Hand-over note from sales, after the visit to the toy chain

The chain sells 1/64 model cars. It wants a radio-controlled anti-aircraft tank to stand beside them: tracks, a turret with twin guns and a search radar. Ready to run, age eight and up, 100,000 a year, used indoors on tables and hard floors.

What they told us:

- **Scale and size:** 1/64. Real hulls of this class are 6.7 to 7.7 m long. With the turret ahead, and guns and radar set anyhow, it must fit a tray 135 x 55 x 80 mm.
- **Weight:** 110 to 150 g. Lighter feels cheap beside the cars.
- **Driving:** at least 0.15 m/s, a 20 degree ramp, and turning on the spot.
- **Turret:** turns by radio either way without end, a full turn in 6 s or less. Children will also twist it by hand, which must do no harm.
- **Guns and radar:** guns can be set from level to 25 degrees and stay there; the radar folds down.
- **Effects:** white headlights, red light in the turret's front, amber on its roof, green glow under the belly, gun sounds.
- **Power:** label rating 3.7 V, 1.2 W; half an hour of play; charged by a USB-C lead.
- **Radio:** 2.4 GHz, 10 m indoors.
- **Handling:** a thumb presses on the belly, or a hand presses the tank onto the table, with 20 N. Children lift it by whatever sticks out. Hair must not reach the gears.
- **Safety:** EN 71-1 and EN IEC 62115. Parents may change the battery with a screwdriver, and no loose screw may come away.
- **Cost:** 7 dollars ex works, without handset and box.

The maker is a general toy factory: moulding, metal casting, painting, printing, board assembly and hand assembly. Its suppliers do turned, milled, pressed, headed, sintered and extruded parts, wire, springs, rubber, foam, film, motors and cells.

# The design

## What scale, tray and hands ask for

At 1/64 the hull may be 105 to 120 mm long; I take about 112. I size the drive for the heaviest tank allowed, 150 g or 1.47 N, on sprockets of 5.73 mm pitch radius.

- **Ramp:** 1.47 x sin 20° = 0.50 N, so 0.25 N x 5.73 = 1.4 mN·m a side.
- **Turn on the spot:** the road wheels span 64 mm and the tracks are 38.4 apart. With a friction of 1, 1.47 x 64 / 4 / 38.4 = 0.61 N a side, or 3.5 mN·m. Belt losses add perhaps 0.5. This case sizes the drive.
- **Hands:** 20 N on the belly, 10 N on one wheel if two carry the push, and 1.5 N at a muzzle if it is lifted there.

## Weight without ballast

| Upper hull | Tank's mass | Verdict |
|---|---|---|
| ABS | about 77 g | needs over 30 g of ballast, where cell, board and gearbox fill the tub |
| Aluminium | about 92 g | too light |
| Zinc | about 128 g | chosen |
| Zinc, tub as well | about 200 g | too heavy, and shuts in the aerial |

The zinc hull is estimated at 60 g; the other rows scale by density. Its walls are 1.0 mm. The tub is ABS, 1.2 mm thick, so a 31 mm wire aerial, a quarter wave at 2.4 GHz, can lie in it.

## Two motors in a 26 mm tub

Skirts and tracks leave at most 26.2 mm inside the tub. A 7 x 16 coreless motor with its shaft is 18.1 long, so two end to end need 36. Laid lengthwise with worms they would fit, but a worm locks, and children push tanks along. I lay both across one nylon frame, one ahead of the first gear pin and one above it. Each drives the spur train on its own side.

Four stages of 10 to 30 teeth give 81:1.

- **Speed:** 25,000 / 81 = 309 rpm; at 36 mm a turn that is 0.185 m/s.
- **Torque:** 0.08 mN·m x 81 x 0.6 = 3.9 mN·m rated, and 12 at stall from 0.25. The spot turn asks 4.0 at 150 g, so a tank that heavy slows a little.
- **Last mesh at stall:** 12 / 4.5 = 2.7 N; over the 1.4 mm by which the teeth overlap, at module 0.3 and a form factor of 0.25, 25 MPa.
- **Output shaft:** 2.1 N of drive and 1.5 N of belt tension act 7.7 mm outside the cover; on 1.5 mm steel that is 84 MPa.

The wheels turn on headed steel pins. With 10 N at the outer end of a wheel's bore, 4.45 mm from the stub, a pin sees 134 MPa; cold-drawn C10C yields near 300. The belts are moulded 2 % short, which replaces a tensioner. At stall their teeth may jump, which spares the gears.

## A turret that never stops turning, and gets twisted

| Question | Rejected | Chosen |
|---|---|---|
| Current to the turret's lamps | flexible leads: they wind up | two-track slip ring, gilded wipers |
| Slowing and holding the turret | spur train alone: three stages of 3:1 to do one worm's work | worm, lead angle atan(0.3 / 3.6) = 4.8°, which locks |
| Twisting by hand | rigid train: the worm locks, and 3 N at a muzzle, 46 mm out, puts 13 N on the ring gear's small teeth | two spring arms that click over 20° ramps |

The train is 30 x 3 x 4 x 72/14 = 1,851:1. From 22,000 rpm that is 11.9 rpm, or 5.0 s a turn. At 25 % efficiency 0.03 mN·m becomes 14 mN·m, against about 1 needed. The clutch should slip near 17 mN·m, with friction anywhere from 11 to 28; this is to be tested.

An 18 mm spigot runs in an 18.2 bore of the deck. The ring gear, screwed on from below, traps it with 0.2 end play.

## Guns and radar set by hand

A motor for each would add gears, leads and drivers, and the 7 dollars rule that out. Both pods are keyed to one cross shaft. A rubber pad of 4 x 3 x 3 mm, squeezed 10 %, presses on it with about 2.5 MPa x 12 mm² x 0.1 = 3 N. That holds about 7 mN·m, and guns of some 4 g ask under 1. Posts stop them at 0 and 30 degrees. The radar turns on a pin between two squeezed O-rings.

The barrels are nylon. Lifting by one muzzle puts 1.5 N x 41.3 mm on the 2.8 mm peg, or 29 MPa before the notch at its root; moist PA6 yields near 45.

## A soft cell under a thumb

1.2 W at 3.7 V is 0.32 A, so 200 mAh lasts 0.62 h. The pouch cell, 27 x 20 x 5, has a protection board and a PTC. The door bears on a ledge along each side, 21 mm apart. Under 20 N a 20 mm strip of it, 1.5 thick, bends 0.31 mm; the cell is 0.7 away behind foam. A pouch that swells by a tenth takes 0.5 of that, so the bay must be made deeper before release. The door's screw is necked and stays in it.

## Pieces at 100,000 a year

| Pieces | Material, process | What it asks of the shape |
|---|---|---|
| Upper hull | zinc, hot-chamber die cast, painted | even 1 mm walls, draft, cored screw holes |
| Tub, door, wheels, turret, gearbox tray, trim | ABS, moulded | side cores for stubs, slides for wheel grooves |
| Gearbox frame, covers, tray lid, pods, barrels, cross shaft, radar panel | PA6, moulded | bearings and snaps in one piece |
| Cluster gears, ring gear, sprockets, clutch pinion | acetal, moulded | gates sunk in wells or off running faces |
| Output gears, motor pinions, clutch wheel | PA6, moulded | teeth in one mould half |
| Hub pins, output shafts | steel C10C, headed, nickel plated | knurled seats |
| Tracks | TPE, moulded | closed loop |
| Lenses, belly window | PC, moulded | flanges or stems |
| Wipers | phosphor bronze, stamped, gilded | one thickness, 0.15 mm |
| Pads, radar screen | rubber, foam, PET, die-cut | flat |
| Boards | FR4 | holes for screws and pegs |

One cluster gear serves in eight places. Motors, worm, cell, 15 mm speaker, lamps, switch, connectors, gear pins, O-rings and screws are bought.

## Leads between tub, deck and turret

Ten leads run from board to deck in one loop, long enough for the deck to lie beside the tub while it is plugged in. Forks cast under the deck hold them clear of the ring gear. The track motors' leads lie in forks on the tub's flange.

## Building and opening it

1. Fill the track gearbox, close its covers and screw it into the tub.
2. Fit sprockets, wheels and board; stretch on the tracks.
3. Build the turret with its shell open, then close it with its base.
4. Set it in the deck; add ring gear, slip ring and turret drive.
5. Plug in the deck and close the hull with four screws from below.
6. Plug in the cell outside the belly, stow it and screw on the door.

Parents undo one screw; the cell's plug comes out on its own leads.

## Check against the brief

| Target | Verdict |
|---|---|
| 1/64; tray 135 x 55 x 80 | met: 119.8 x 49.9 x 71.4, the height with guns at 30° |
| 110 to 150 g | met by estimate, 128 g; to be weighed |
| 0.15 m/s | met: 0.185 |
| 20° ramp | met: about 1.9 mN·m with belt losses, against 3.9 |
| Turning on the spot | met: 4.0 mN·m against 12 at stall, slowing slightly at 150 g |
| Endless turret, 6 s | met: 5.0 s |
| Twisting by hand | to be tested |
| Guns to 25°, radar folds | met: 0 to 30°, held by 7 mN·m against under 1; 0 to 90° |
| Lights and sound | met: five lamps, speaker |
| Half an hour at 1.2 W, USB-C | met: 37 minutes |
| 10 m range | to be tested, under a metal deck |
| 20 N on belly and wheels | door and wheel pins hold by calculation; room for a swollen cell is missing; ledges and stubs to be tested |
| Lifting by any part | barrels see 29 MPa of 45, but the peg's root must be rounded; gun stops and glued trim to be tested |
| Hair | gear trains are covered; to be tested |
| Battery change | met: one captive screw |
| EN 71-1, EN IEC 62115 | to be tested |
| 7 dollars | not costed, which must be done before release; hand-set guns and radar, shared gears, headed pins and belts without tensioners serve it |

Weak spots that stay open: the bay is too shallow for a swollen cell. A barrel starts to yield near 2.3 N at the muzzle, half as much again as the tank's weight, and sooner until its peg's sharp root gets a radius. The clutch's torque scatters, and at its low end a jammed turret will click under its own motor; the thickness of the spring arms has to be settled from measured torques. Belts that jump at stall will wear; how many jumps they stand is to be tested, and if too few, their teeth must be deeper.

design.py (build123d, millimetres) builds the pieces and their assembly, and ends with product, the parts list, where each made piece names the folder of its shop programs. Its other words: bodies: what moves as one, the first standing still; joins: how the copies of a body hold; joints: a tree, each at 0 in the pose drawn; holds_by: the pair that keeps a setting, or hand, or load; stops: copies that meet at the end of a range; couples: gears, screws, belts and cables; rolls: how it runs on the floor; cables: drawn only; order: each copy with the way it comes from, and how far; show: about six seconds of the product at work; along: threaded on before the wire is fixed; in_place: wound, tied or threaded where it sits; yearly: how many are made in a year; spec: the ratings, loads, sizes and flows of such a product; turn: leaves its place by turning; drives: what moves each axis. Part 1 of 3:

FILE: design.py
"""Radio-controlled anti-aircraft toy tank. The nose is at x = 0, it drives toward -x, and its left side is -y."""

from functools import cache
from math import acos, atan2, cos, degrees, dist, pi, radians, sin, tan

from build123d import *


LEFT, RIGHT = -1, 1
SIDES = (LEFT, RIGHT)
CUT = Mode.SUBTRACT

# Fasteners and fits
SCREW, SCREW_PILOT, SCREW_CLEAR, SCREW_BOSS = 1.7, 1.35, 1.9, 3.6
ZINC_PILOT = 1.56  # at the mouth of the cored hole
SCREW_NECK, SCREW_NECK_LENGTH, SCREW_LIP = 1.2, 2.2, 1.4  # the door's captive screw, and the hole that it cuts its way through once
SMALL_SCREW, SMALL_PILOT, SMALL_CLEAR = 1.4, 1.1, 1.6
AXLE, AXLE_SEAT, AXLE_BORE = 1.5, 1.48, 1.7  # knurled pins and shafts
PIN, PIN_LENGTH, PIN_SEAT, PIN_BORE, PIN_BOSS = 1.0, 10, 1.02, 1.1, 2.0  # ISO 2338 pins, shut in at both ends; a boss clears the next wheel's tips by 0.3
PEG, PEG_HOLE = 1.4, 1.5  # glued pegs
END_PLAY = 0.15
WIRE, CELL_WIRE, WIRE_BEND, WIRE_PITCH = 0.5, 0.6, 3.4, 0.52  # outside diameters, the bends' radius in diameters, and the pitch of leads side by side

# Running gear
TRACK_Y, TRACK_WIDTH = 19.2, 7.4  # the belt floats 0.3 each way and clears the skirt by 0.7
TRACK_TOOTH, TRACK_WEB, TRACK_CLEAT, TRACK_LINKS = 0.6, 0.7, 0.3, 72
TRACK_SHORT = 0.8  # the belt is moulded so far inside its path round idler and sprocket, which stretch it by 2 %
HORN_HEIGHT, HORN_WIDTH, GROOVE_WIDTH, GROOVE_D = 1.7, 2.0, 2.2, 5.7
WHEEL_D, WHEEL_WIDTH, WHEEL_PITCH, WHEEL_COUNT, FIRST_WHEEL = 9.2, 7.6, 16, 5, 22.5
WHEEL_Z = TRACK_CLEAT + TRACK_WEB + TRACK_TOOTH + WHEEL_D / 2
ROAD_WHEELS = [(FIRST_WHEEL + k * WHEEL_PITCH, WHEEL_Z) for k in range(WHEEL_COUNT)]
IDLER, SPROCKET = (10.5, 11.5), (99.7, 11.3)
WHEELS = [IDLER, *ROAD_WHEELS]
SPROCKET_TEETH, TRACK_PITCH = 12, 3
SPROCKET_R = SPROCKET_TEETH * TRACK_PITCH / (2 * pi)
WHEEL_BOLTS, WHEEL_BOLT_R = 8, 2.7
STUB_D, STUB_END, STUB_DEPTH, STUB_FOOT_D, STUB_FOOT_Y, STUB_PAD_Y = 3.4, 18.2, 5.8, 5.4, 15.2, 11.8  # the pin runs on through foot and wall
HUB_HEAD_D, HUB_HEAD, HUB_PIN_LENGTH, HUB_SEAT_Y = 2.8, 0.7, 10.3, 22.8

# Upper hull
HULL_WALL, HULL_DRAFT = 1.0, 2
HULL_HALF, SKIRT_Z, DECK_Z, REAR_DECK_Z, HULL_REAR = 24.6, 18.3, 27, 28.5, 111.5
GLACIS_FOOT, GLACIS_TOP = (2.3, 21.8), (20, DECK_Z)
GLACIS_ANGLE = degrees(atan2(GLACIS_TOP[1] - GLACIS_FOOT[1], GLACIS_TOP[0] - GLACIS_FOOT[0]))
RAMP = (80.3, 84.6)
FENDER_TOP, FENDER_LEAN, FENDER_INNER = (0.2, 20), 16, 14.5
SKIRT_EDGE = [(-4, 15.7), (4, 14), (13, 12.5), (19, 13.2), (27, 16.6), (27.2, SKIRT_Z)]
FLAP_TIP, FLAP_Z, FLAP_INNER = 117.6, 16.9, 15
LINE_WIDTH, LINE_DEPTH = 0.35, 0.2
LAMP_Y, LAMP_Z, LAMP_FACE, LAMP_BORE, LENS_STEM = 12.2, 21.8, 2, 2.5, 1.8
CHIP_LAMP, LEAD_PITCH, LAMP_SEAT = (1.25, 2, 0.8), 1.4, 0.6  # an 0805 LED, and its slot in the stem of a headlight
BLOCK_Y, BLOCK_Z, BLOCK_WIDTH, BLOCK_HEIGHT, BLOCK_PEGS = 19.4, 17.5, 8, 4.2, 4.4
SPEAKER_X, SPEAKER_D, SPEAKER_HEIGHT = 99, 15, 3.5
FRONT_SCREWS, FRONT_SEAT_Z = [(11, s * 7.5) for s in SIDES], 17
REAR_SCREWS = [(108.3, s * TRACK_Y) for s in SIDES]

# Forks into which the leads are pressed: under the deck, and for the track motors on the tub's right flange
FORK, FORK_PRONG, FORK_DEPTH = 1.2, 1.1, 1.6
DECK_CONTACTS = [(1, 2), (3, 4), (6, 5), (7, 8), (10, 9)]  # of the red and the black lead: left headlight, speaker, wipers, turret motor, right headlight
HARNESS_AT, HARNESS_Z, HARNESS_PAIRS = (28.6, -8), 22.3, len(DECK_CONTACTS)
AFT_LANE_Y, AFT_FORKS = -15.5, (38, 52, 67, 80)
CROSS_LANE_X, CROSS_LANE_Z, CROSS_FORK_Y, LAMP_FORK_X = 21.2, 24.6, 7.5, 14.5
DRIVE_LANE_Y, DRIVE_LANE_Z, DRIVE_FORKS = 15.6, 22.2, (67.4, 84)

# Lower hull
TUB_WALL, TUB_DRAFT, TUB_HALF, BELLY_Z, TUB_REAR = 1.2, 1, 14.3, 4.2, 107
FLANGE = 1.0
RIM_Z, FLOOR_Z = SKIRT_Z + FLANGE, BELLY_Z + TUB_WALL
FLANGE_HALF, FLANGE_REAR = 23.4, 110.3
TUB_SIDE = [(-0.8, 25), (3.2, 14), (18, BELLY_Z), (102.8, BELLY_Z), (TUB_REAR, 8.4), (TUB_REAR + 0.3, 25)]
BAY_FRONT, BAY_REAR, BAY_HALF, BAY_TOP, BAY_WALL = 33.2, 67, 10.5, 11.4, 1.0  # for a 502025 cell, 27 long with its protection board, and its plug
DOOR, DOOR_LEDGE, DOOR_SCREW_X, DOOR_SCREW_SEAT = 1.5, 0.9, 30.2, 1.5  # the door bears on a ledge along each side
TONGUE_HALF, TONGUE_TOP, TAB_Y, TAB_WIDTH, TAB_CATCH = 2.9, 6.8, 6.2, 3, 0.9
CELL_SIZE, CELL_X, PAD_SIZE, PAD_X = (27, 20, 5), 52.5, (29, 14, 1), 49
CELL_Z, NOOK_REAR = BAY_TOP - CELL_SIZE[2], CELL_X - CELL_SIZE[0] / 2 - 0.3
INLINE_SIZE, INLINE_LENGTH, INLINE_X, INLINE_PITCH = (4.3, 3.6, 7.5), 9.5, 35.6, 1.25  # the cell's socket, and its length with the plug in
WINDOW_X, WINDOW_SIZE = 21.3, (3.4, 6)
BOARD_X, BOARD_HALF, BOARD_Z, BOARD = (14.5, 67), 12.4, 13, 0.8
BOARD_SCREWS = [(30.6, -8.1), (30.6, 8.1), (16.7, 9.2)]  # one at each end of the USB socket
SWITCH_AT, SWITCH_TRAVEL, USB_AT, USB_HEIGHT = (23.6, -8.3), 2, (23.6, 8.3), 8.8
DISH_SIZE, DISH_DEPTH = (10, 6.4), 2.2  # the switch's knob lies in it, inside the belly
DECK_PLUG_AT, DRIVE_PLUG_AT, GLOW_AT = (18.4, 0), (62.8, 10.2), (22.2, 0)
CELL_PADS = [(35.7 + s * 0.7, -1.8) for s in SIDES]
AERIAL_AT, AERIAL_LENGTH = (43, -9.8), 31  # a quarter wave at 2.4 GHz

# Gears: module 0.3, 20 degrees, the pinions shifted out and the wheels in
MODULE, PRESSURE_ANGLE, SHIFT, BACKLASH = 0.3, 20, 0.35, 0.08
PINION, WHEEL, CLUTCH_WHEEL, CLUTCH_PINION, RING = 10, 30, 40, 14, 72  # teeth
WHEEL_FACE, PINION_FACE, STAGE_STEP = 1.2, 1.8, 1.6
CENTRES = MODULE * (PINION + WHEEL) / 2
GATE_D, GATE_WELL_D, GATE_WELL = 0.8, 1.5, 0.5  # a wheel's gate lies in a well, so that its stub stays below the face
GATE_AT, CLUTCH_GATE_AT = (2.2, 0), (3.2, 3.2)  # the clutch wheel's lies under a crest, where its rim is widest


def polar(centre, radius, angle):
    return centre[0] + radius * cos(radians(angle)), centre[1] + radius * sin(radians(angle))


# Track gearbox: three pins ahead of the output shafts, and a motor for each side round the first pin
GEAR_PINS = [(SPROCKET[0] - k * CENTRES, SPROCKET[1]) for k in (3, 2, 1)]
MOTOR_ANGLE = {LEFT: 180, RIGHT: 95}
MOTOR_AT = {s: polar(GEAR_PINS[0], CENTRES, MOTOR_ANGLE[s]) for s in SIDES}
MOTOR_D, MOTOR_LENGTH, MOTOR_SHAFT, MOTOR_SHAFT_LENGTH = 7, 16, 1.0, 2.1
CLUSTER_Y = [8.5 - k * STAGE_STEP for k in range(3)]  # inner face of each cluster's wheel
OUTPUT_Y, OUTPUT_FACE, OUTPUT_HUB = 3.3, 1.6, 0.8
FRAME_HALF, FRAME_R, FRAME_WALL, COVER = 10.3, 5.88, 1.0, 1.2
PIN_END = FRAME_HALF + 0.4  # in blind holes of the covers
COVER_SCREWS = [(75, 17.6), (96.7, 18.3)]
FRAME_EARS = [(69.2, BAY_TOP + BAY_WALL), (108.4, RIM_Z)]  # x and height of the seats
SHAFT_FROM, SHAFT_TO, SHOULDER_D, COLLAR_D, COLLAR = 0.6, 20.2, 2.0, 2.3, 0.6
THRUST_WEB = 1.0  # between the shafts' ends; it takes the force that presses the sprockets on

# Turret; its sizes count from its axis at the height of the deck
TURRET_X = 69
TURRET_WALL, TURRET_LEAN, TURRET_HALF = 1.2, 3, 13.3
TURRET_FRONT, TURRET_REAR, TURRET_RIM, BROW_Z, ROOF_Z = -16.3, 28, 3.4, 20.3, 23.9
NECK_D, NECK_Z, SPIGOT_D, SPIGOT_Z, SPIGOT_PLAY = 20.6, 0.4, 18, -1.8, 0.2
PLATE_Z = 5
TURRET_SCREWS = [(x, s * 8.8) for x in (-11.3, 23) for s in SIDES]
RECESS_X, RECESS_HALF, RECESS_Z = -13.6, 7.8, (8.3, 19.4)
DOME_X, DOME_Z, DOME_D, RED_LENS_D = -26, 15.4, 14.4, 4.6
RED_LENS_SEAT = 5.7
MOUNT_HALF, MOUNT_Z, MOUNT_PLUG, MOUNT_PLUG_Z = 4, (8.8, 19.1), (6.8, 9.2), 14.2
SIGHT_X, SIGHT_DRUM_Z, SIGHT_POT_Z = -20.6, 17, 11.8
AMBER_AT, AMBER_STEM = (4.8, -6), 1.2
LAUNCHER_X, LAUNCHER_PEGS, LAUNCHER_PEG_Z, TUBE_PITCH, TUBE_LEAN = 9.5, 7, 7.2, 3.7, 42
MAST_X, MAST_HALF, MAST_Z, MAST_PLUG = (20.8, 26), 5.5, (25.8, 30), (2.6, 5.6, 4)
RADAR_PIVOT, RADAR_LEAN, RADAR_FOLD = (23.4, 28.2), 11, 90
RADAR_SIZE, RADAR_FACE, RADAR_FOOT, RADAR_NECK, RADAR_NECK_HALF = (22, 12, 2.7), -2.4, 3.5, 1.6, 4.1
RADAR_EYE_HALF = 2.9
O_RING, O_RING_GAP = 1.0, 0.72  # squeezed on each side of the eye
SCREEN_SIZE = (20.4, 10.2, 0.25)

# Guns; the sizes of pod and barrel count from the pivot, along the barrel
GUN_PIVOT, GUN_ELEVATION, GUN_RANGE = (13.5, 15.5), 15, 30
GUN_Y, BARREL_DROP, MUZZLE, BARREL_ROOT = 15.5, 1.3, -57, -15.7
BARREL_PEG, BARREL_PEG_LENGTH, PRONG_WIDTH, BARB, BARB_X, BARB_LENGTH = 2.8, 4.5, 2.2, 0.4, 8.9, 1.8  # two barbed prongs snap into the receiver
POD_INNER, POD_OUTER = 13.5, 20.4
POD_OUTLINE = [(-4.7, -3.2), (0, -4.1), (9, -4.1), (14.4, -2.2), (14.4, 2.2), (11, 3.8), (0.5, 4.3), (-4.7, 3)]
TRUNNION_D, KEY, KEY_LENGTH, CROSS_HALF, CROSS_D, CROSS_END_D = 5.6, 3.8, 4.2, 10.9, 5, 7.4
KEY_SCREW_SEAT, SADDLE_Y = 3.1, 3.5
LUG_WIDTH, LUG, LUG_LENGTH = 3, 3.2, 6.4  # the stops
LUG_Y = CROSS_HALF - 0.3 - LUG_WIDTH / 2
FRICTION_SIZE, FRICTION_SQUEEZE = (4, 3, 3), 0.3  # it presses with 3 N and holds the guns with 7 mN m
FRICTION_Z = GUN_PIVOT[1] - CROSS_D / 2 - FRICTION_SIZE[2] + FRICTION_SQUEEZE

# Turret drive, under the deck
RING_Z, RING_FACE, RING_WEB = DECK_Z + SPIGOT_Z, 2, 1.1  # top face
RING_SCREWS, RING_PEGS = [(s * 7, 0) for s in SIDES], [(s * 4.7, s * 5.3) for s in SIDES]
RING_WINDOW = (8.6, 8.6)
TURRET_PLUG_AT = (0, 1.2)
SLIP_D, SLIP_TRACK_R, SLIP_Z = 18, 3.4, RING_Z - RING_WEB - BOARD
CLUTCH_AT = (TURRET_X - MODULE * (RING + CLUTCH_PINION) / 2, 0)
MIDDLE_ANGLE, WORM_WHEEL_ANGLE = 200, 220
MIDDLE_AT = polar(CLUTCH_AT, MODULE * (CLUTCH_WHEEL + PINION) / 2, MIDDLE_ANGLE)
WORM_WHEEL_AT = polar(MIDDLE_AT, CENTRES, WORM_WHEEL_ANGLE)
WORM_D, WORM_LENGTH = 3.6, 4  # pitch diameter
WORM_X, WORM_Z = WORM_WHEEL_AT[0] - WORM_D / 2 - MODULE * (WHEEL / 2 - SHIFT), 21.9
TURN_MOTOR_D, TURN_MOTOR_LENGTH, TURN_SHAFT, TURN_SHAFT_LENGTH, TURN_MOTOR_Y = 6, 13.2, 0.8, 5.4, -2.9
TRAY_Z, TRAY_FLOOR, TRAY_WALL, LID = 16, 1.1, 1.3, 1.0
LID_Z = DECK_Z - HULL_WALL - LID
TRAY_OUTLINE = [(33.6, -9.5), (37.9, -12.7), (50, -12.7), (63.8, -5.1), (63.8, 3.4), (58.6, 7.8), (42.6, 7.8), (42.6, 12.7), (33.6, 12.7)]
TRAY_SCREWS, LID_PEGS = [(46.5, 10.3), (58, -10.8)], [(39, -8.5), (53, 4.5)]
LID_SLOT = 0.6  # the front peg's hole is so much longer toward the rear peg, which places the lid
WORM_WHEEL_Z = WORM_Z - WHEEL_FACE / 2
MIDDLE_Z = WORM_WHEEL_Z - STAGE_STEP
CLUTCH_Z, CLUTCH_FACE, CLUTCH_WEB, CLUTCH_R, CLUTCH_NOTCHES = 17.3, 2.1, 0.9, 4.25, 12
WIPER_X, WIPER_Y, WIPER_Z = (TURRET_X - SLIP_TRACK_R, TURRET_X), -10.2, 20.9
WIPER, WIPER_WIDTH, WIPER_TAB, WIPER_RADIUS, WIPER_ANGLE, WIPER_TAIL = 0.15, 1.2, 2.8, 0.5, 25, 1.0


# Features. A plane's sketch coordinates are the other two of x, y, z; depths count along +x, -y and +z.
def at_x(x):
    return Plane.YZ.offset(x)


def at_y(y):
    return Plane.XZ.offset(-y)


def at_z(z):
    return Plane.XY.offset(z)


def slope(angle):
    return tan(radians(angle))


def draw_out(plane, sketch, depth, draft=0, mode=Mode.ADD):
    """Extrudes a sketch from a plane, to either side, narrowing by the draft."""
    solids = extrude(sketch, abs(depth), dir=(0, 0, 1), mode=Mode.PRIVATE).solids()
    if draft:
        solids = [solid.draft(solid.faces().sort_by(Axis.Z)[1:-1], Plane.XY, draft) for solid in solids]
    add([plane * (solid if depth > 0 else solid.mirror(Plane.XY)) for solid in solids], mode=mode)


def outline(points, r=0):
    with BuildSketch() as sketch:
        Polygon(*points, align=None)
        if r:
            fillet(sketch.vertices(), r)
    return sketch.sketch


def prism(plane, points, depth, draft=0, r=0, mode=Mode.ADD):
    draw_out(plane, outline(points, r), depth, draft, mode)


def pads(plane, boxes, depth, draft=0, r=0, mode=Mode.ADD):
    """Rectangular pads or pockets, each given as (u from, u to, v from, v to)."""
    with BuildSketch() as sketch:
        for u0, u1, v0, v1 in boxes:
            with Locations(((u0 + u1) / 2, (v0 + v1) / 2)):
                RectangleRounded(abs(u1 - u0), abs(v1 - v0), r) if r else Rectangle(abs(u1 - u0), abs(v1 - v0))
    draw_out(plane, sketch.sketch, depth, draft, mode)


def around(centre, length, width):
    return centre[0] - length / 2, centre[0] + length / 2, centre[1] - width / 2, centre[1] + width / 2


def bosses(plane, spots, d, depth, draft=0, mode=Mode.ADD):
    """Round bosses or holes, d across on the plane."""
    tip = d / 2 - abs(depth) * slope(draft)
    shapes = [Solid.make_cone(d / 2, tip, abs(depth)) if draft else Solid.make_cylinder(d / 2, abs(depth))]
    add([plane * Pos(*spot) * Rot(0 if depth > 0 else 180, 0, 0) * shape for spot in spots for shape in shapes], mode=mode)


def holes(plane, spots, d, depth, draft=0, lead=0.15):
    """Holes with a lead-in at their mouth."""
    bosses(plane, spots, d, depth, draft, CUT)
    bosses(plane, spots, d + 2 * lead, (lead + 0.05) * (1 if depth > 0 else -1), 45, CUT)


def turned(points, place=Location(), mode=Mode.ADD):
    """Revolves a section of (radius, z) points about z."""
    add(place * revolve(Plane.XZ * outline(points), Axis.Z, mode=Mode.PRIVATE), mode=mode)


def panel_lines(plane, boxes, way):
    """Engraved seams: a rectangle for each box, or one line if the box has no width."""
    with BuildSketch() as sketch:
        for u0, u1, v0, v1 in boxes:
            length, width = abs(u1 - u0), abs(v1 - v0)
            with Locations(((u0 + u1) / 2, (v0 + v1) / 2)):
                Rectangle(length + LINE_WIDTH, width + LINE_WIDTH)
                if length and width:
                    Rectangle(length - LINE_WIDTH, width - LINE_WIDTH, mode=CUT)
    extrude(plane * sketch.sketch, LINE_DEPTH, dir=way, mode=CUT)


def forks(spots, z, root, leads=2, angle=0):
    """Forks that rise or hang from the level root, for so many leads side by side at the height z; the leads run along x, or turned by the angle."""
    way, gap = 1 if z > root else -1, leads * WIRE_PITCH + 0.1
    for spot in spots:
        mouth = at_z(z + way * (FORK_DEPTH - 0.6)) * Pos(*spot) * Rot(0, 0, angle)
        pads(mouth, [around((0, 0), FORK, gap + 2 * FORK_PRONG)], root - mouth.position.Z, -HULL_DRAFT)
        pads(mouth, [around((0, 0), 2 * FORK, gap)], -way * FORK_DEPTH, 1, mode=CUT)


def leaning_sides(half, z, lean, low, high):
    """The section of a body that is 2 x half wide at height z and narrows upward."""
    a, b = half + (z - low) * slope(lean), half + (z - high) * slope(lean)
    return [(-a, low), (a, low), (b, high), (-b, high)]


def inset(points, wall):
    with BuildSketch() as sketch:
        Polygon(*points, align=None)
        if wall:
            offset(amount=-wall, kind=Kind.INTERSECTION)
    return sketch.sketch


@cache
def gear_outline(teeth, shift):
    """Involute teeth, one of them centred on +x; a pinion's tips are shortened so that they aren't pointed."""
    pitch, addendum = MODULE * teeth / 2, 0.9 if shift > 0 else 1
    base, tip, root = pitch * cos(radians(PRESSURE_ANGLE)), pitch + MODULE * (addendum + shift), pitch - MODULE * (1.25 - shift)
    involute = lambda r: tan(acos(base / r)) - acos(base / r)
    thickness = MODULE * (pi / 2 + 2 * shift * slope(PRESSURE_ANGLE)) - BACKLASH / 2
    half = lambda r: degrees(thickness / (2 * pitch) + involute(pitch) - involute(max(r, base)))
    start = max(base, root)
    with BuildSketch() as sketch:
        with BuildLine():
            for k in range(teeth):
                at = lambda r, side, k=k: polar((0, 0), r, 360 * k / teeth + side * half(r))
                for side in SIDES:
                    ThreePointArc(at(start, side), at((start + tip) / 2, side), at(tip, side))
                    if start > root:
                        Line(at(root, side), at(start, side))
                Line(at(tip, -1), at(tip, 1))
                Line(at(root, 1), at(root, -1, k + 1))
        make_face()
    return sketch.sketch


# Hull
def fender_x(z):
    return FENDER_TOP[0] - (FENDER_TOP[1] - z) * slope(FENDER_LEAN)


def glacis_z(x):
    return GLACIS_FOOT[1] + (x - GLACIS_FOOT[0]) * slope(GLACIS_ANGLE)


def hull_body(wall=0.0):
    """The upper hull as one solid that runs on below its skirts, or the room inside it."""
    low = 8
    side = [(fender_x(low), low), (HULL_REAR + 0.4, low), (HULL_REAR - 0.3, REAR_DECK_Z), (RAMP[1], REAR_DECK_Z), (RAMP[0], DECK_Z), GLACIS_TOP, GLACIS_FOOT, (2, 20.4), FENDER_TOP]
    with BuildPart() as body:
        draw_out(at_y(30), inset(side, wall), 60)
        prism(at_x(-10), leaning_sides(HULL_HALF - wall, SKIRT_Z, HULL_DRAFT, 0, 35), 130, mode=Mode.INTERSECT)
        roof = [e for e in body.edges() if abs(e.center().Y) > 20 and min(v.Z for v in e.vertices()) > GLACIS_FOOT[1] - wall - 0.01]
        fillet(roof, 0.4 if wall else 0.6)
    return body.part


def under_hull():
    """All that lies below the skirts' edge, between the fenders and under the mud flaps."""
    with BuildPart() as room:
        edge = [(-30, SKIRT_EDGE[0][1]), *SKIRT_EDGE, (HULL_REAR + 0.5, SKIRT_Z), (FLAP_TIP - 0.6, FLAP_Z), (150, FLAP_Z), (150, -20), (-30, -20)]
        prism(at_y(60), edge, 120)
        prism(at_x(-30), leaning_sides(FENDER_INNER, RIM_Z, 3, 10, RIM_Z), 33.5)
    return room.part


def hull_side(side):
    """The plane of a skirt, with x and about z as its coordinates."""
    return Plane((0, side * (HULL_HALF + SKIRT_Z * slope(HULL_DRAFT)), 0), (1, 0, 0), (0, -1, -side * slope(HULL_DRAFT)))


@cache
def make_upper_hull():
    under_deck, deck = DECK_Z - HULL_WALL, at_z(DECK_Z)
    lamps = [(s * LAMP_Y, LAMP_Z) for s in SIDES]
    with BuildPart() as hull:
        add(hull_body())
        # Mud flaps, headlamp housings with their guards
        for s in SIDES:
            flap = [(HULL_REAR - 0.6, FLAP_Z - 1), (FLAP_TIP, FLAP_Z - 1), (FLAP_TIP, FLAP_Z + 1.1), (HULL_REAR - 0.6, 22.7)]
            prism(at_y(s * FLAP_INNER), flap, -s * (HULL_HALF - 0.3 - FLAP_INNER))
            housing = [(LAMP_FACE, 20.3), (8.6, 22.6), (7.2, 23.8), (LAMP_FACE, 23.8)]
            prism(at_y(s * LAMP_Y + 2.2), housing, 4.4)
            prism(at_y(s * LAMP_Y + 1.8), [(LAMP_FACE, 23.8), (6, 23.8), (5.2, 25.5), (3.1, 25.8), (3, 26.4), (LAMP_FACE, 26.4)], 3.6)
        # Splash board, engine cover, stowed bars and the driver's hatch
        pads(at_z(24.4), [(13.2, 14.9, -11.5, 10)], 2.5, 6)
        pads(at_z(24.4), [(13, 15.2, 9.5, 21.5)], 3.4, 5)
        pads(at_z(24.6), [(13, 16.2, -13, -11)], 2.7, 6, r=0.5)
        pads(at_z(25.2), [(16.5, 44, 10.5, 22.2)], 3.5, 8, r=0.8)
        pads(deck, [(21.5, 39, 4.4, 7.2), (20.3, 36.5, -1.6, 1.4)], 1.5, 10, r=0.5)
        pads(deck, [(36.3, 38.9, 10, 21.8)], 2.2, 6)
        pads(at_z(28.2), [(23.5 + 1.4 * k, 24.3 + 1.4 * k, 10.2, 11.9) for k in range(7)], 0.6, -5, mode=CUT)
        pads(at_z(27.6), [(16, 17.5, 12, 19)], 1.2, -5, mode=CUT)
        pads(at_z(29.2), [(36.7, 38.5, 18, 21.3)], 0.7, 10)
        pads(deck, [(26, 37, -16.5, -7)], 0.45, 20, r=2.5)
        pads(deck, [(20.6, 25, -23.6, -21.8), (27.3, 29.6, -23.6, -22), (40.6, 42.6, -14, -12), (34.2, 35.6, -12.6, -11)], 1.1, 12, r=0.4)
        pads(deck, [(47.5, 52, -11.8, -10.2), (46, 50, -3, 1), (46.5, 52, 4, 7), (50, 55, 13, 19), (41.5, 44, -6, 3)], 0.9, 12, r=0.4)
        bosses(deck, [(23.7, -3.1), (24.6, -7.4)], 1.0, 0.4, 20)
        pads(at_z(DECK_Z + 0.45), [(27, 28.2, -12.2, -9.4), (29.6, 30.6, -8.8, -7.7)], 0.4, 15)
        pads(at_z(glacis_z(3.2) - 0.2), [around((3.6, s * y), 1.3, 0.8) for y in (18.6, 20.3, 22) for s in SIDES], 0.8, 12)
        pads(at_z(glacis_z(15.4) - 0.2), [(15.4, 17.2, -19.6, -17.8), (16.6, 19.4, -2.4, -0.6)], 1.3, 12, r=0.3)
        pads(at_z(24.1), [(3.2, 4.9, s * LAMP_Y + t * 1.35, s * LAMP_Y + t * 2.4) for s in SIDES for t in SIDES], 2, -3, mode=CUT)
        bosses(at_y(-21.4), [(10.8, glacis_z(10.8) - 1.6)], 5.8, 1.6)
        rear = at_z(REAR_DECK_Z)
        pads(rear, [around((SPEAKER_X, 0), 17, 24)], 0.35, 20, r=0.8)
        pads(rear, [(87, 95, s * 14, s * 21) for s in SIDES], 0.4, 20, r=0.6)
        bosses(rear, [(x, s * y) for x, y in ((100, 15.5), (105.5, 19)) for s in SIDES], 2.6, 0.6, 15)
        bosses(rear, [(x, s * 22.4) for x in (88, 92, 96, 100) for s in SIDES], 1.0, 0.3, 20)
        bosses(deck, [(TURRET_X, 0)], NECK_D + 0.4, NECK_Z, 20)
        # Hollow
        add(hull_body(HULL_WALL), mode=CUT)
        pads(at_z(24.9), [(21.5, 42.8, 11.7, 21)], 2.8, 8, r=0.5, mode=CUT)
        for s in SIDES:
            prism(at_y(s * (FLAP_INNER + 1)), [(HULL_REAR + 0.3, 16), (FLAP_TIP - 0.9, 16), (FLAP_TIP - 0.9, 17.4), (HULL_REAR + 0.3, 20.9)], -s * 7.3, mode=CUT)
        add(under_hull(), mode=CUT)
        # Turret bearing, screw bosses, speaker seat, and lamp seats that are open from below
        bosses(at_z(under_deck), [(TURRET_X, 0)], 21, -0.6, 10)
        turned([(0, -2), (SPIGOT_D / 2 + SPIGOT_PLAY / 2, -2), (SPIGOT_D / 2 + SPIGOT_PLAY / 2, 0.1), (SPIGOT_D / 2 + 0.45, NECK_Z), (0, NECK_Z)], Pos(TURRET_X, 0, DECK_Z), CUT)
        seats = ((FRONT_SCREWS, FRONT_SEAT_Z + 1, glacis_z(FRONT_SCREWS[0][0]) - 0.75), (REAR_SCREWS, RIM_Z, REAR_DECK_Z - 0.5), (TRAY_SCREWS, TRAY_Z + TRAY_FLOOR, under_deck + 0.3))
        for spots, foot, head in seats:
            bosses(at_z(foot), spots, SCREW_BOSS, head - foot, -HULL_DRAFT)
            holes(at_z(foot), spots, ZINC_PILOT, 4.6, 0.6)
        # Ribs that stand on the tub's walls, and pegs that place the turret drive
        pads(at_z(RIM_Z), [(103, HULL_REAR - 0.6, s * (TUB_HALF - TUB_WALL), s * TUB_HALF) for s in SIDES], REAR_DECK_Z - 0.5 - RIM_Z, -1)
        bosses(at_z(under_deck), LID_PEGS, PEG + 0.04, -0.9, 2)
        pads(at_z(RIM_Z), [(109.3, HULL_REAR - 0.6, y - 1.2, y + 1.2) for _, y in REAR_SCREWS], REAR_DECK_Z - 0.5 - RIM_Z, -HULL_DRAFT)
        # Forks for the leads
        forks([HARNESS_AT], HARNESS_Z, under_deck + 0.3, HARNESS_PAIRS, 90)
        forks([(x, AFT_LANE_Y) for x in AFT_FORKS], HARNESS_Z, under_deck + 0.6)
        forks([(CROSS_LANE_X, s * CROSS_FORK_Y) for s in SIDES], CROSS_LANE_Z, under_deck + 0.3, angle=90)
        forks([(LAMP_FORK_X, y) for y, _ in lamps], LAMP_Z, glacis_z(LAMP_FORK_X) - HULL_WALL / 2)
        seat = SPEAKER_D / 2 + 0.1
        turned([(seat, 0.2), (seat, 0), (seat + 0.15, -1.6), (seat + 0.9, -1.6), (seat + 1.05, 0.2)], Pos(SPEAKER_X, 0, REAR_DECK_Z - HULL_WALL))
        pads(at_z(REAR_DECK_Z + 0.35), [around((SPEAKER_X + x, 0), 1.3, w) for x, w in ((-4.2, 8), (-1.4, 12), (1.4, 12), (4.2, 8))], -1.4, 5, r=0.5, mode=CUT)
        stem_end = LAMP_FACE + LENS_STEM
        for y, z in lamps:
            pads(at_z(z - 1.5), [(stem_end - 0.5, stem_end + 3.6, y - 1.35, y + 1.35)], 2.3, HULL_DRAFT, mode=CUT)
            prism(at_y(y + 2), [(2.6, RIM_Z + 0.4), (stem_end - 0.25, RIM_Z + 0.4), (stem_end - 0.1, z + 1.4), (2.6, z + 1.4)], 4)
        holes(at_x(LAMP_FACE), lamps, LAMP_BORE, LENS_STEM + 0.1, lead=0.1)
        bosses(at_x(-3), [(s * BLOCK_Y + t * BLOCK_PEGS / 2, BLOCK_Z) for s in SIDES for t in SIDES], PEG_HOLE, 4, mode=CUT)
        # Seams on the glacis and the deck
        glacis = Plane((GLACIS_FOOT[0], 0, GLACIS_FOOT[1]), (1, 0, slope(GLACIS_ANGLE)), (-slope(GLACIS_ANGLE), 0, 1))
        louvres = [(3.5, 9.5, y, y) for y in (15.6, 17.4, 19.2, 21)]
        panel_lines(glacis, [(4.5, 9.5, 3.5, 8.5), (4.5, 9.5, -8.4, -4), (4.5, 9.5, 0, 0), (1, 17.6, -16.4, -16.4), (14.4, 17.4, -15.4, -10.6), (14.4, 17.4, -8, -3), (14.4, 17.4, 0, 7), (11, 14.8, -17.8, -17.8), (18, 18, -22.6, -20), (1.4, 1.4, -9.4, 9.4), *louvres], (0, 0, -1))
        panel_lines(deck, [(22, 22, -20.5, -3.5), (23.5, 39, -19, -19), (45, 45, -22, 9), (56.5, 56.5, -22, 22), (60, 78, -21, -14), (60, 78, 14, 21), (24, 39, -4.5, -4.5)], (0, 0, -1))
        panel_lines(rear, [(109.3, 109.3, -22, 22)], (0, 0, -1))
        # Skirts: rail, step, seams and cooling louvres
        for s in SIDES:
            skirt = hull_side(s)
            pads(skirt, [(0.9, 25.8, 16.8, 17.7), (8, 16.3, 21.2, 22.1)], -s * 0.3, 20)
            pads(skirt, [(15.3, 19.5, 13.5, 16.4)], -s * 0.2, 20)
            pads(skirt.offset(-s * 0.2), [(15.9, 18.9, 14.1, 15.8)], s * 0.45, 20, mode=CUT)
            bosses(skirt, [(32.4, 19.3), (32.4, 24.9)], 0.8, -s * 0.2, 20)
            pads(skirt, [(91 + 1.5 * k, 91.9 + 1.5 * k, 22.3, 24.3) for k in range(11)], s * 0.3, 20, mode=CUT)
            pads(skirt, [(91 + 1.5 * k, 91.9 + 1.5 * k, 25.5, 26.4) for k in range(11)], s * 0.25, 20, mode=CUT)
            panel_lines(skirt, [(16.7, 16.7, 18.2, 24.2), (36.4, 36.4, 18.9, 25.9), (52, 52, 18.9, 25.9), (90.2, 90.2, 18.9, 24.5), (14.6, 14.6, 13.4, 16.3)], (0, -s, 0))
    return hull.part


@cache
def make_headlight_lens():
    """The stem lies along +z, into the hull."""
    with BuildPart() as lens:
        pads(at_z(0), [around((0, 0), 2.8, 4.2)], -1, 5, r=0.5)
        turned([(0, 0), (LAMP_BORE / 2 - 0.03, 0), (LAMP_BORE / 2 - 0.03, LENS_STEM - 0.3), (LAMP_BORE / 2 - 0.2, LENS_STEM), (0, LENS_STEM)])
        pads(at_z(LENS_STEM), [around((0, 0), CHIP_LAMP[0] + 0.05, LAMP_BORE)], -LAMP_SEAT, mode=CUT)
    return lens.part


@cache
def make_front_block():
    """A spare track link on each fender."""
    face = Plane((0, 0, 0), (0, -1, 0), (-1, 0, slope(FENDER_LEAN)))
    pegs = [(t * BLOCK_PEGS / 2, 0) for t in SIDES]
    with BuildPart() as block:
        extrude(face * outline([(x * BLOCK_WIDTH / 2, z * BLOCK_HEIGHT / 2) for x, z in ((-1, -1), (1, -1), (1, 1), (-1, 1))], 0.3), 1.1, dir=(-1, 0, 0))
        pads(face.offset(1.06), [around((t * 1.9, 0), 2.4, 2.4) for t in SIDES], -0.3, 20, mode=CUT)
        pads(face.offset(1.06), [around((0, 0), 0.6, BLOCK_HEIGHT - 0.8)], -0.2, 20, mode=CUT)
        pads(face.offset(0.7), [around((t * 1.9, 0), 1.2, 1.2) for t in SIDES], 0.3, 20)
        bosses(at_x(-0.4), pegs, PEG, 1.4)
        bosses(at_x(1), pegs, PEG, 0.3, 35)
    return block.part


def tub_body(wall=0.0):
    """The lower hull as one solid that runs on above its rim, or the room inside it."""
    with BuildPart() as body:
        draw_out(at_y(20), inset(TUB_SIDE, wall), 40)
        prism(at_x(-10), leaning_sides(TUB_HALF - wall, RIM_Z, -TUB_DRAFT, 0, 30), 130, mode=Mode.INTERSECT)
    return body.part


def cell_bay(wall=0.0):
    """The pocket for cell, plug and door, or that pocket with a wall round it; over the plug it is open to the board."""
    foot, door_half = BELLY_Z + (0.5 if wall else 0), BAY_HALF + DOOR_LEDGE
    with BuildPart() as bay:
        pads(at_z(foot), [(BAY_FRONT - wall, BAY_REAR + wall, -BAY_HALF - wall, BAY_HALF + wall)], BAY_TOP + wall - foot, 1)
        pads(at_z(foot), [(BAY_FRONT - wall, BAY_REAR + wall, -door_half - 2 * wall, door_half + 2 * wall)], BELLY_Z + DOOR + wall - foot, 1)
        pads(at_z(foot), [(BAY_FRONT - wall, NOOK_REAR + wall, -BAY_HALF - wall, BAY_HALF + wall)], BAY_TOP + BAY_WALL - foot, 1)
        pads(at_z(foot), [(DOOR_SCREW_X - TONGUE_HALF - wall, BAY_FRONT + 1, -TONGUE_HALF - wall, TONGUE_HALF + wall)], TONGUE_TOP + wall - foot, 1)
    return bay.part


def switch_dish(wall=0.0):
    with BuildPart() as dish:
        pads(at_z(BELLY_Z), [around(SWITCH_AT, DISH_SIZE[0] + 2 * wall, DISH_SIZE[1] + 2 * wall)], DISH_DEPTH + wall, 15, r=1.5 + wall)
    return dish.part


def tab_slots():
    with BuildPart() as slots:
        pads(at_z(FLOOR_Z), [(BAY_REAR - 1.2, BAY_REAR + 1.6, s * TAB_Y - TAB_WIDTH / 2 - 0.2, s * TAB_Y + TAB_WIDTH / 2 + 0.2) for s in SIDES], 7, -0.8)
    return slots.part


def shaft_slot():
    x, z = SPROCKET
    with BuildPart() as slot:
        prism(at_y(30), [(x - 1, z - 1.1), (x + 1, z - 1.1), (x + 1.2, RIM_Z + 1), (x - 1.2, RIM_Z + 1)], 60, r=0.9)
    return slot.part


@cache
def make_lower_hull():
    floor = at_z(FLOOR_Z)
    with BuildPart() as tub:
        add(tub_body())
        split(bisect_by=at_z(RIM_Z), keep=Keep.BOTTOM)
        pads(at_z(SKIRT_Z), [(1.8, FLANGE_REAR, -FLANGE_HALF, FLANGE_HALF)], FLANGE, r=1)
        # Suspension plates with their pivots, and the stub axles
        for s in SIDES:
            pads(at_y(s * 13.7), [(x - 8.2, x + 2.4, BELLY_Z + 0.15, 10.9) for x, _ in ROAD_WHEELS[1:]], -s * 0.7)
            pivots = [(x - 4.8, 8.7) for x, _ in ROAD_WHEELS]
            bosses(at_y(s * 13.9), pivots, 2.8, -s * 0.9, 10)
            bosses(at_y(s * 14.8), pivots, 1.4, s * 0.35, 15, CUT)
            bosses(at_y(s * STUB_END), WHEELS, STUB_D - 0.1, s * 4.3, -0.8)
        with BuildPart(mode=Mode.PRIVATE) as feet:
            for s in SIDES:
                bosses(at_y(s * (STUB_FOOT_Y - 1.4)), WHEELS, STUB_FOOT_D, -s * 1.4, 37)
            draw_out(at_y(20), inset(TUB_SIDE, 0.1), 40, mode=Mode.INTERSECT)
        add(feet.part)
        add(tub_body(TUB_WALL), mode=CUT)
        forks([(x, DRIVE_LANE_Y) for x in DRIVE_FORKS], DRIVE_LANE_Z, RIM_Z)
        # Cell bay, the switch's dish, pads behind the stubs, screw wells and bosses
        add(cell_bay(BAY_WALL))
        dish_front, dish_rear, _, dish_side = around(SWITCH_AT, *DISH_SIZE)
        with BuildPart(mode=Mode.PRIVATE) as inner:
            bosses(at_z(FRONT_SEAT_Z + 1), FRONT_SCREWS, 5.8, -12, -0.8)
            pads(at_z(BELLY_Z + DISH_DEPTH + TUB_WALL), [(dish_front - 0.7, BAY_FRONT, -TUB_HALF, dish_side + 0.7), (dish_rear - 2.3, BAY_FRONT, dish_side, -TONGUE_HALF)], -3, -0.8)
            bosses(at_z(BOARD_Z), BOARD_SCREWS, SCREW_BOSS, -8, -0.8)
            pads(at_z(BOARD_Z - 0.6), [(FRONT_SCREWS[1][0] + 2.2, BOARD_SCREWS[2][0], 7.7, 9.5)], -7, -0.8)
            pads(at_z(BAY_TOP + BAY_WALL), [(x, BAY_FRONT, y - 1.6, y + 1.6) for x, y in ((DOOR_SCREW_X, 0), *BOARD_SCREWS[:2])], -7.3, -0.8)
            for x, z in WHEELS:
                face = BAY_HALF if BAY_FRONT < x < BAY_REAR else STUB_PAD_Y
                pads(at_z(z + STUB_D / 2), [(x - STUB_D / 2, x + STUB_D / 2, s * face, s * TUB_HALF) for s in SIDES], -6, -0.8)
            add(tub_body(TUB_WALL / 2), mode=Mode.INTERSECT)
        add(inner.part)
        for s in SIDES:
            holes(at_y(s * STUB_END), WHEELS, AXLE_SEAT, s * STUB_DEPTH)
        bosses(at_z(FRONT_SEAT_Z), FRONT_SCREWS, 3.8, -13, -0.8, CUT)
        bosses(at_z(FRONT_SEAT_Z), FRONT_SCREWS, SCREW_CLEAR, 1, mode=CUT)
        bosses(at_z(RIM_Z), REAR_SCREWS, SCREW_CLEAR, -FLANGE, mode=CUT)
        (front_x, front_z), (rear_x, rear_z) = FRAME_EARS
        for x, head in ((front_x, front_z), (DOOR_SCREW_X, BOARD_Z - 0.1)):
            bosses(at_z(head), [(x, 0)], SCREW_BOSS, FLOOR_Z - 0.2 - head, -0.8)
        bosses(at_z(SKIRT_Z), [(rear_x, 0)], SCREW_BOSS, -4.6, 0.8)
        add([cell_bay(), switch_dish()], mode=CUT)
        # Ribs that place the cell, and a seat for its socket with a wall toward the pouch
        roof, end = at_z(BAY_TOP + BAY_WALL), INLINE_LENGTH / 2 + 0.15
        ribs = [box for s in SIDES for box in ((NOOK_REAR - 1, NOOK_REAR + 0.1, s * 8, s * (BAY_HALF + 0.3)), (2 * CELL_X - NOOK_REAR, BAY_REAR + 0.4, s * 2.5, s * 3.5))]
        pads(at_z(BELLY_Z + DOOR), ribs, BAY_TOP + BAY_WALL - BELLY_Z - DOOR, -0.8)
        pads(at_z(CELL_Z - 0.1), [(NOOK_REAR - 0.75, NOOK_REAR + 0.1, end - INLINE_SIZE[2] - 0.3, 8.2)], CELL_SIZE[2] + BAY_WALL + 0.1, -0.8)
        pads(roof, [(BAY_FRONT - 0.3, BAY_FRONT + 1.2, s * end, s * (end + 1.1)) for s in SIDES], CELL_Z + 0.6 - BAY_TOP - BAY_WALL, 0.8)
        pads(roof, [(BAY_FRONT - 0.3, BAY_FRONT + 1.2, -end - 0.5, end + 0.5)], CELL_Z + INLINE_SIZE[1] - BAY_TOP - BAY_WALL, 0.8)
        for spots, head in ((BOARD_SCREWS, BOARD_Z), ([(front_x, 0)], front_z), ([(rear_x, 0)], rear_z)):
            holes(at_z(head), spots, SCREW_PILOT, -4.8)
        holes(at_z(TONGUE_TOP), [(DOOR_SCREW_X, 0)], SCREW_PILOT, 5.5)
        pads(roof, [around((x, s * 9), 3, 1) for x in (47, 61) for s in SIDES], BOARD_Z - BAY_TOP - BAY_WALL)
        pads(at_z(BOARD_Z), [around((DECK_PLUG_AT[0] - 1.4, 0), 1, 6)], 5.6 - BOARD_Z, -0.8)
        # Slots for the door's tabs and the output shafts, openings for switch, USB-C socket and window
        add([tab_slots(), shaft_slot()], mode=CUT)
        pads(floor.offset(DISH_DEPTH), [around(SWITCH_AT, SWITCH_TRAVEL + 2.2, 2.1)], -TUB_WALL, r=0.4, mode=CUT)
        pads(floor, [around((WINDOW_X, 0), WINDOW_SIZE[0] + 0.1, WINDOW_SIZE[1] + 0.1)], -TUB_WALL, r=0.4, mode=CUT)
        pads(floor, [around(USB_AT, 9.2, 3.5)], -TUB_WALL, r=1.5, mode=CUT)
    return tub.part


@cache
def make_battery_door():
    play, tab_z = 0.2, FLOOR_Z + 0.1 - BELLY_Z
    half = BAY_HALF + DOOR_LEDGE - play
    with BuildPart() as door:
        pads(at_z(0), [(BAY_FRONT + play, BAY_REAR - play, -half, half)], DOOR)
        pads(at_z(0), [(DOOR_SCREW_X - TONGUE_HALF + play, BAY_FRONT + 1, play - TONGUE_HALF, TONGUE_HALF - play)], DOOR, r=0.5)
        pads(at_z(0), [around((DOOR_SCREW_X, 0), 2 * (TONGUE_HALF - play), 2 * (TONGUE_HALF - play))], TONGUE_TOP - BELLY_Z, r=0.5)
        bosses(at_z(0), [(DOOR_SCREW_X, 0)], 3.6, DOOR_SCREW_SEAT, mode=CUT)
        holes(at_z(DOOR_SCREW_SEAT), [(DOOR_SCREW_X, 0)], SCREW_LIP, 2)
        for s in SIDES:
            tab = [(BAY_REAR - 0.9, 0.5), (BAY_REAR - play, 0.5), (BAY_REAR - play, tab_z), (BAY_REAR + TAB_CATCH, tab_z), (BAY_REAR + TAB_CATCH, tab_z + 0.9), (BAY_REAR - 0.9, tab_z + 0.9)]
            prism(at_y(s * TAB_Y + TAB_WIDTH / 2), tab, TAB_WIDTH)
    return door.part


@cache
def make_underglow_window():
    with BuildPart() as window:
        pads(at_z(0), [around((0, 0), WINDOW_SIZE[0] + 1.4, WINDOW_SIZE[1] + 2.4)], 1, r=0.6)
        pads(at_z(0), [around((0, 0), *WINDOW_SIZE)], -TUB_WALL, 2, r=0.4)
        pads(at_z(1), [around((0, 0), WINDOW_SIZE[0] - 1.6, WINDOW_SIZE[1] - 1.6)], -1.1, 5, r=0.4, mode=CUT)
    return window.part


@cache
def make_cell_pad():
    with BuildPart() as pad:
        pads(at_z(0), [around((0, 0), *PAD_SIZE[:2])], PAD_SIZE[2], r=1)
    return pad.part


# Running gear; z is the axle and points outward, from the middle of the track
def track_path():
    """The belt's pitch line: (centre, radius, first angle, last angle) of each bend, anticlockwise from the sprocket."""
    wheel = WHEEL_D / 2 + TRACK_TOOTH + TRACK_WEB / 2
    rounds = [(SPROCKET, SPROCKET_R - TRACK_SHORT), (IDLER, wheel - TRACK_SHORT), (ROAD_WHEELS[0], wheel), (ROAD_WHEELS[-1], wheel)]
    normals = [degrees(atan2(b[1] - a[1], b[0] - a[0]) - acos((r - q) / dist(a, b))) % 360 for (a, r), (b, q) in zip(rounds, rounds[1:] + rounds[:1])]
    return [(centre, r, normals[k - 1] - (360 if k == 0 else 0), normals[k]) for k, (centre, r) in enumerate(rounds)]


def track_face(grow):
    bends = track_path()
    with BuildSketch() as sketch:
        with BuildLine():
            for (c, r, a, b), (d, q, _, _) in zip(bends, bends[1:] + bends[:1]):
                CenterArc(c, r + grow, a, b - a)
                Line(polar(c, r + grow, b), polar(d, q + grow, b))
        make_face()
    return sketch.sketch


def track_links():
    """A place for each link, with y pointing out of the belt; the first lies straight behind the sprocket."""
    bends = track_path()
    runs = [(c, r, a, b, r * radians(b - a), dist(polar(c, r, b), polar(d, q, b))) for (c, r, a, b), (d, q, _, _) in zip(bends, bends[1:] + bends[:1])]
    length, places = sum(arc + straight for *_, arc, straight in runs), []
    for k in range(TRACK_LINKS):
        along = (k * length / TRACK_LINKS - bends[0][1] * radians(bends[0][2])) % length
        for c, r, a, b, arc, straight in runs:
            if 0 <= along < arc + straight:
                angle = a + degrees(min(along, arc) / r)
                places.append(Pos(*polar(polar(c, r, angle), max(along - arc, 0), b + 90)) * Rot(0, 0, angle - 90))
            along -= arc + straight
    return places


@cache
def make_track():
    """Its free length is 4.4 short of its path of 215.8, which pulls it taut with 0.75 N"""
    web, links = TRACK_WEB / 2, track_links()
    with BuildPart() as track:
        with BuildSketch():
            add(track_face(web))
            add(track_face(-web), mode=CUT)
            with Locations(*links):
                Polygon((-0.85, 0), (-0.45, -web - TRACK_TOOTH), (0.45, -web - TRACK_TOOTH), (0.85, 0), (1.05, 0.1), (0.9, web + TRACK_CLEAT), (-0.9, web + TRACK_CLEAT), (-1.05, 0.1), align=None)
        extrude(amount=TRACK_WIDTH / 2, both=True)
        with BuildSketch():
            with Locations(*links[::2]):
                Polygon((-0.42, -web - 0.3), (-0.3, -web - HORN_HEIGHT), (0.3, -web - HORN_HEIGHT), (0.42, -web - 0.3), align=None)
        extrude(amount=HORN_WIDTH / 2, both=True)
    return track.part


def horn_groove():
    r, w = GROOVE_D / 2, GROOVE_WIDTH / 2
    turned([(r, -w), (7, -w - 0.4), (7, w + 0.4), (r, w)], mode=CUT)


@cache
def make_wheel():
    r, w, seat, stub = WHEEL_D / 2, WHEEL_WIDTH / 2, HUB_SEAT_Y - END_PLAY - TRACK_Y, STUB_END + END_PLAY - TRACK_Y
    with BuildPart() as wheel:
        dish = [(r, w - 0.3), (r - 0.3, w), (3.5, w), (3.2, w - 0.8), (2.6, w - 0.8), (2.5, w - 0.5), (2.2, w - 0.5), (2.1, w - 0.9), (1.7, w - 0.9), (1.55, seat)]
        back = [(STUB_D / 2 + 0.15, stub), (STUB_D / 2 + 0.25, -w), (2.7, -w), (2.8, 0.7 - w), (3.4, 0.7 - w), (3.6, -w), (r - 0.3, -w), (r, 0.3 - w)]
        turned([*dish, (AXLE_BORE / 2, seat), (AXLE_BORE / 2, stub), *back])
        bosses(at_z(w - 0.85), [polar((0, 0), WHEEL_BOLT_R, 360 * k / WHEEL_BOLTS) for k in range(WHEEL_BOLTS)], 0.7, 0.5, 8)
        horn_groove()
    return wheel.part


@cache
def make_hub_pin():
    """The head bears on z = 0; the tip is knurled."""
    r, head = AXLE / 2, HUB_HEAD_D / 2
    with BuildPart() as pin:
        turned([(0, HUB_HEAD), (0, -HUB_PIN_LENGTH), (r - 0.15, -HUB_PIN_LENGTH), (r, 0.3 - HUB_PIN_LENGTH), (r, 0), (head, 0), (head, HUB_HEAD)])
        fillet(pin.edges().filter_by(GeomType.CIRCLE).sort_by(Axis.Z)[-1], 0.35)
    return pin.part

@cache
def make_sprocket():
    """A gap between two teeth is centred on +x."""
    tip, w, step = SPROCKET_R - TRACK_WEB / 2 - 0.03, WHEEL_WIDTH / 2, 360 / SPROCKET_TEETH
    root = tip - TRACK_TOOTH - 0.1
    teeth = [polar((0, 0), r, step * (k + part)) for k in range(SPROCKET_TEETH) for r, part in ((root, -0.25), (root, 0.25), (tip, 0.34), (tip, 0.66))]
    with BuildPart() as sprocket:
        prism(at_z(-w), teeth, WHEEL_WIDTH)
        horn_groove()
        turned([(3.4, w), (3.1, w - 0.8), (1.9, w - 0.8), (1.7, w)], mode=CUT)
        bosses(at_z(w), [(0, 0)], 1.8, -0.3, 20, CUT)
        turned([(3.7, -w), (3.5, 1.4 - w), (1.8, 1.4 - w), (1.7, -w)], mode=CUT)
        holes(at_z(-w), [(0, 0)], AXLE_SEAT, SHAFT_TO - TRACK_Y + w)
    return sprocket.part


# Turret
def turret_half(z):
    return TURRET_HALF - (z - TURRET_RIM) * slope(TURRET_LEAN)


def turret_side(side):
    return Plane((0, side * turret_half(0), 0), (1, 0, 0), (0, -1, -side * slope(TURRET_LEAN)))


def turret_body(wall=0.0):
    """The turret as one solid that runs on below its rim, or the room inside it."""
    front = lambda z: TURRET_FRONT + (z - TURRET_RIM) * slope(TURRET_LEAN)
    side = [(front(-3), -3), (TURRET_REAR + 0.15, -3), (TURRET_REAR - 0.3, BROW_Z), (24.6, ROOF_Z), (3.5, ROOF_Z), (front(BROW_Z), BROW_Z)]
    with BuildPart() as body:
        draw_out(at_y(20), inset(side, wall), 40)
        prism(at_x(-30), leaning_sides(TURRET_HALF - wall, TURRET_RIM, TURRET_LEAN, -5, 30), 70, mode=Mode.INTERSECT)
        fillet([e for e in body.edges() if abs(e.center().Y) > 8 and e.center().Z > 3], 0.4 if wall else 0.7)
    return body.part


def under_turret():
    with BuildPart() as room:
        prism(at_y(40), [(-50, TURRET_RIM), (5, TURRET_RIM), (TURRET_REAR - 2, PLATE_Z), (60, PLATE_Z), (60, -20), (-50, -20)], 80)
    return room.part


@cache
def make_turret_shell():
    roof, hatch = at_z(ROOF_Z), [(-13.2, 11.2), (-4.4, 11.2), (-2.6, 14), (-2.6, 19.3), (-10.6, 19.3), (-13.2, 16.4)]
    with BuildPart() as shell:
        add(turret_body())
        # Cupola with periscopes, sight post, hatch, lifting eyes and the radar's seat
        pads(at_z(21), [(-6.5, 13, -3.2, 7.6)], 3.9, 6, r=1.2)
        pads(at_z(24.9), [(-5.2, -2, -1.5, 2.5), (5, 11.5, -1.5, 6)], 0.45, 15, r=0.6)
        pads(at_z(24.9), [(-1.4, 0.8, 2.2, 4.4)], 1.8, 6, r=0.5)
        pads(at_z(23.7), [(x, x + 2.6, -3.4, -2.3) for x in (-4.4, -0.8, 7.5)], 1.3, -3, mode=CUT)
        pads(at_z(20.3), [(-13, -8.6, s * 3, s * 9.5) for s in SIDES], 1.9, 8, r=0.6)
        pads(at_z(22.4), [(-0.5, 1.8, -8, -5), (8.4, 12, -7.4, -4.4)], 2.2, 8, r=0.4)
        bosses(at_z(23), [AMBER_AT], 4.4, ROOF_Z - 23)
        pads(at_z(22.4), [(MAST_X[0] + 0.2, MAST_X[1] - 0.4, -4.6, 4.6)], ROOF_Z - 22.4)
        for s in SIDES:
            prism(at_y(s * 11.8), [(22.8, 22.9), (26.6, 20.8), (26.2, 24), (25.6, 25.2), (24.2, 25.2)], s * 1.4)
            # Side door with hinges and handle, round ports, shallow recess above the gun and trunnion boss
            wall = turret_side(s)
            prism(wall, hatch, -s * 0.4, 20, r=1.2)
            draw_out(wall.offset(-s * 0.4), offset(outline(hatch, 1.2), -0.7, mode=Mode.PRIVATE), s * 0.25, 20, CUT)
            pads(wall, [(-7, -4.6, 12.5, 13.2), (-7, -5, 17.3, 18)], -s * 0.45, 15)
            bosses(wall, [(-11.3, 13), (-11.3, 16)], 1, -s * 0.45, 15)
            bosses(wall, [(-0.6, 11.7)], 2.4, -s * 0.4, 20)
            bosses(wall.offset(-s * 0.4), [(-0.6, 11.7)], 1.3, s * 0.3, 20, CUT)
            bosses(wall, [(24.4, 19.2)], 4.6, -s * 0.6, 20)
            bosses(wall.offset(-s * 0.6), [(24.4, 19.2)], 2.6, s * 0.35, 20, CUT)
            pads(wall, [(6, 15.5, 19.6, 21.3)], s * 0.3, 20, mode=CUT)
            panel_lines(wall, [(3.5, 3.5, 19, 23.1)], (0, -s, 0))
            bosses(at_y(s * 12), [GUN_PIVOT], TRUNNION_D + 2.2, -s * (POD_INNER - END_PLAY - 12), 5)
        # Hollow, with the recess for the dome
        with BuildPart(mode=Mode.PRIVATE) as room:
            add(turret_body(TURRET_WALL))
            pads(at_z(22), [(-20, RECESS_X + TURRET_WALL + 0.25, -RECESS_HALF - 1.5, RECESS_HALF + 1.5)], RECESS_Z[0] - TURRET_WALL - 22, 1, mode=CUT)
            pads(at_z(20), [(-4.6, 11.6, -1.3, 6.2)], 3.7, 3, r=0.6)
        add(room.part, mode=CUT)
        add(under_turret(), mode=CUT)
        pads(at_x(RECESS_X), [(-RECESS_HALF, RECESS_HALF, *RECESS_Z)], -4, -2, r=0.5, mode=CUT)
        # Bosses for the base, seat for the amber lamp, and holes for what is fitted
        foot = PLATE_Z + TURRET_WALL
        for x, y in TURRET_SCREWS:
            height = (BROW_Z + 0.2 if x < 0 else ROOF_Z - 1) - foot
            bosses(at_z(foot), [(x, y)], SCREW_BOSS - 0.2, height, -0.6)
            pads(at_z(foot), [(x - 0.6, x + 0.6, y, y * 1.36)], height - 0.1, -0.6)
        holes(at_z(foot), TURRET_SCREWS, SCREW_PILOT, 6)
        bosses(at_z(ROOF_Z - 1), [AMBER_AT], LAMP_BORE + 1.9, -2.9)
        holes(roof, [AMBER_AT], LAMP_BORE, -4)
        with BuildPart(mode=Mode.PRIVATE) as socket:
            pads(at_z(ROOF_Z - MAST_PLUG[2]), [(RADAR_PIVOT[0] - MAST_PLUG[0] / 2 - 1.05, TURRET_REAR, -MAST_PLUG[1] / 2 - 1.05, MAST_PLUG[1] / 2 + 1.05)], MAST_PLUG[2], -0.6)
            add(turret_body(TURRET_WALL / 2), mode=Mode.INTERSECT)
        add(socket.part)
        pads(at_z(ROOF_Z - MAST_PLUG[2]), [around((RADAR_PIVOT[0], 0), MAST_PLUG[0] + 0.06, MAST_PLUG[1] + 0.06)], MAST_PLUG[2], -0.6, mode=CUT)
        # Saddles that keep the cross shaft in line with the trunnion holes, against the friction pad
        horns = GUN_PIVOT[1] + 0.8
        pads(at_z(horns), [around((GUN_PIVOT[0], s * SADDLE_Y), CROSS_D + 1.6, 1.1) for s in SIDES], ROOF_Z - 0.15 - horns, -0.6)
        bosses(at_y(SADDLE_Y + 1), [GUN_PIVOT], CROSS_D + 0.1, 2 * SADDLE_Y + 2, mode=CUT)
        pads(at_x(RECESS_X), [around((0, MOUNT_PLUG_Z), MOUNT_PLUG[0] + 0.1, MOUNT_PLUG[1] + 0.1)], 1.8, mode=CUT)
        for s in SIDES:
            holes(at_y(s * (POD_INNER - END_PLAY)), [GUN_PIVOT], TRUNNION_D + 0.2, s * 2.2)
            bosses(at_y(s * 14), [(LAUNCHER_X + t * LAUNCHER_PEGS / 2, LAUNCHER_PEG_Z) for t in SIDES], PEG_HOLE, s * 2.3, mode=CUT)
    return shell.part
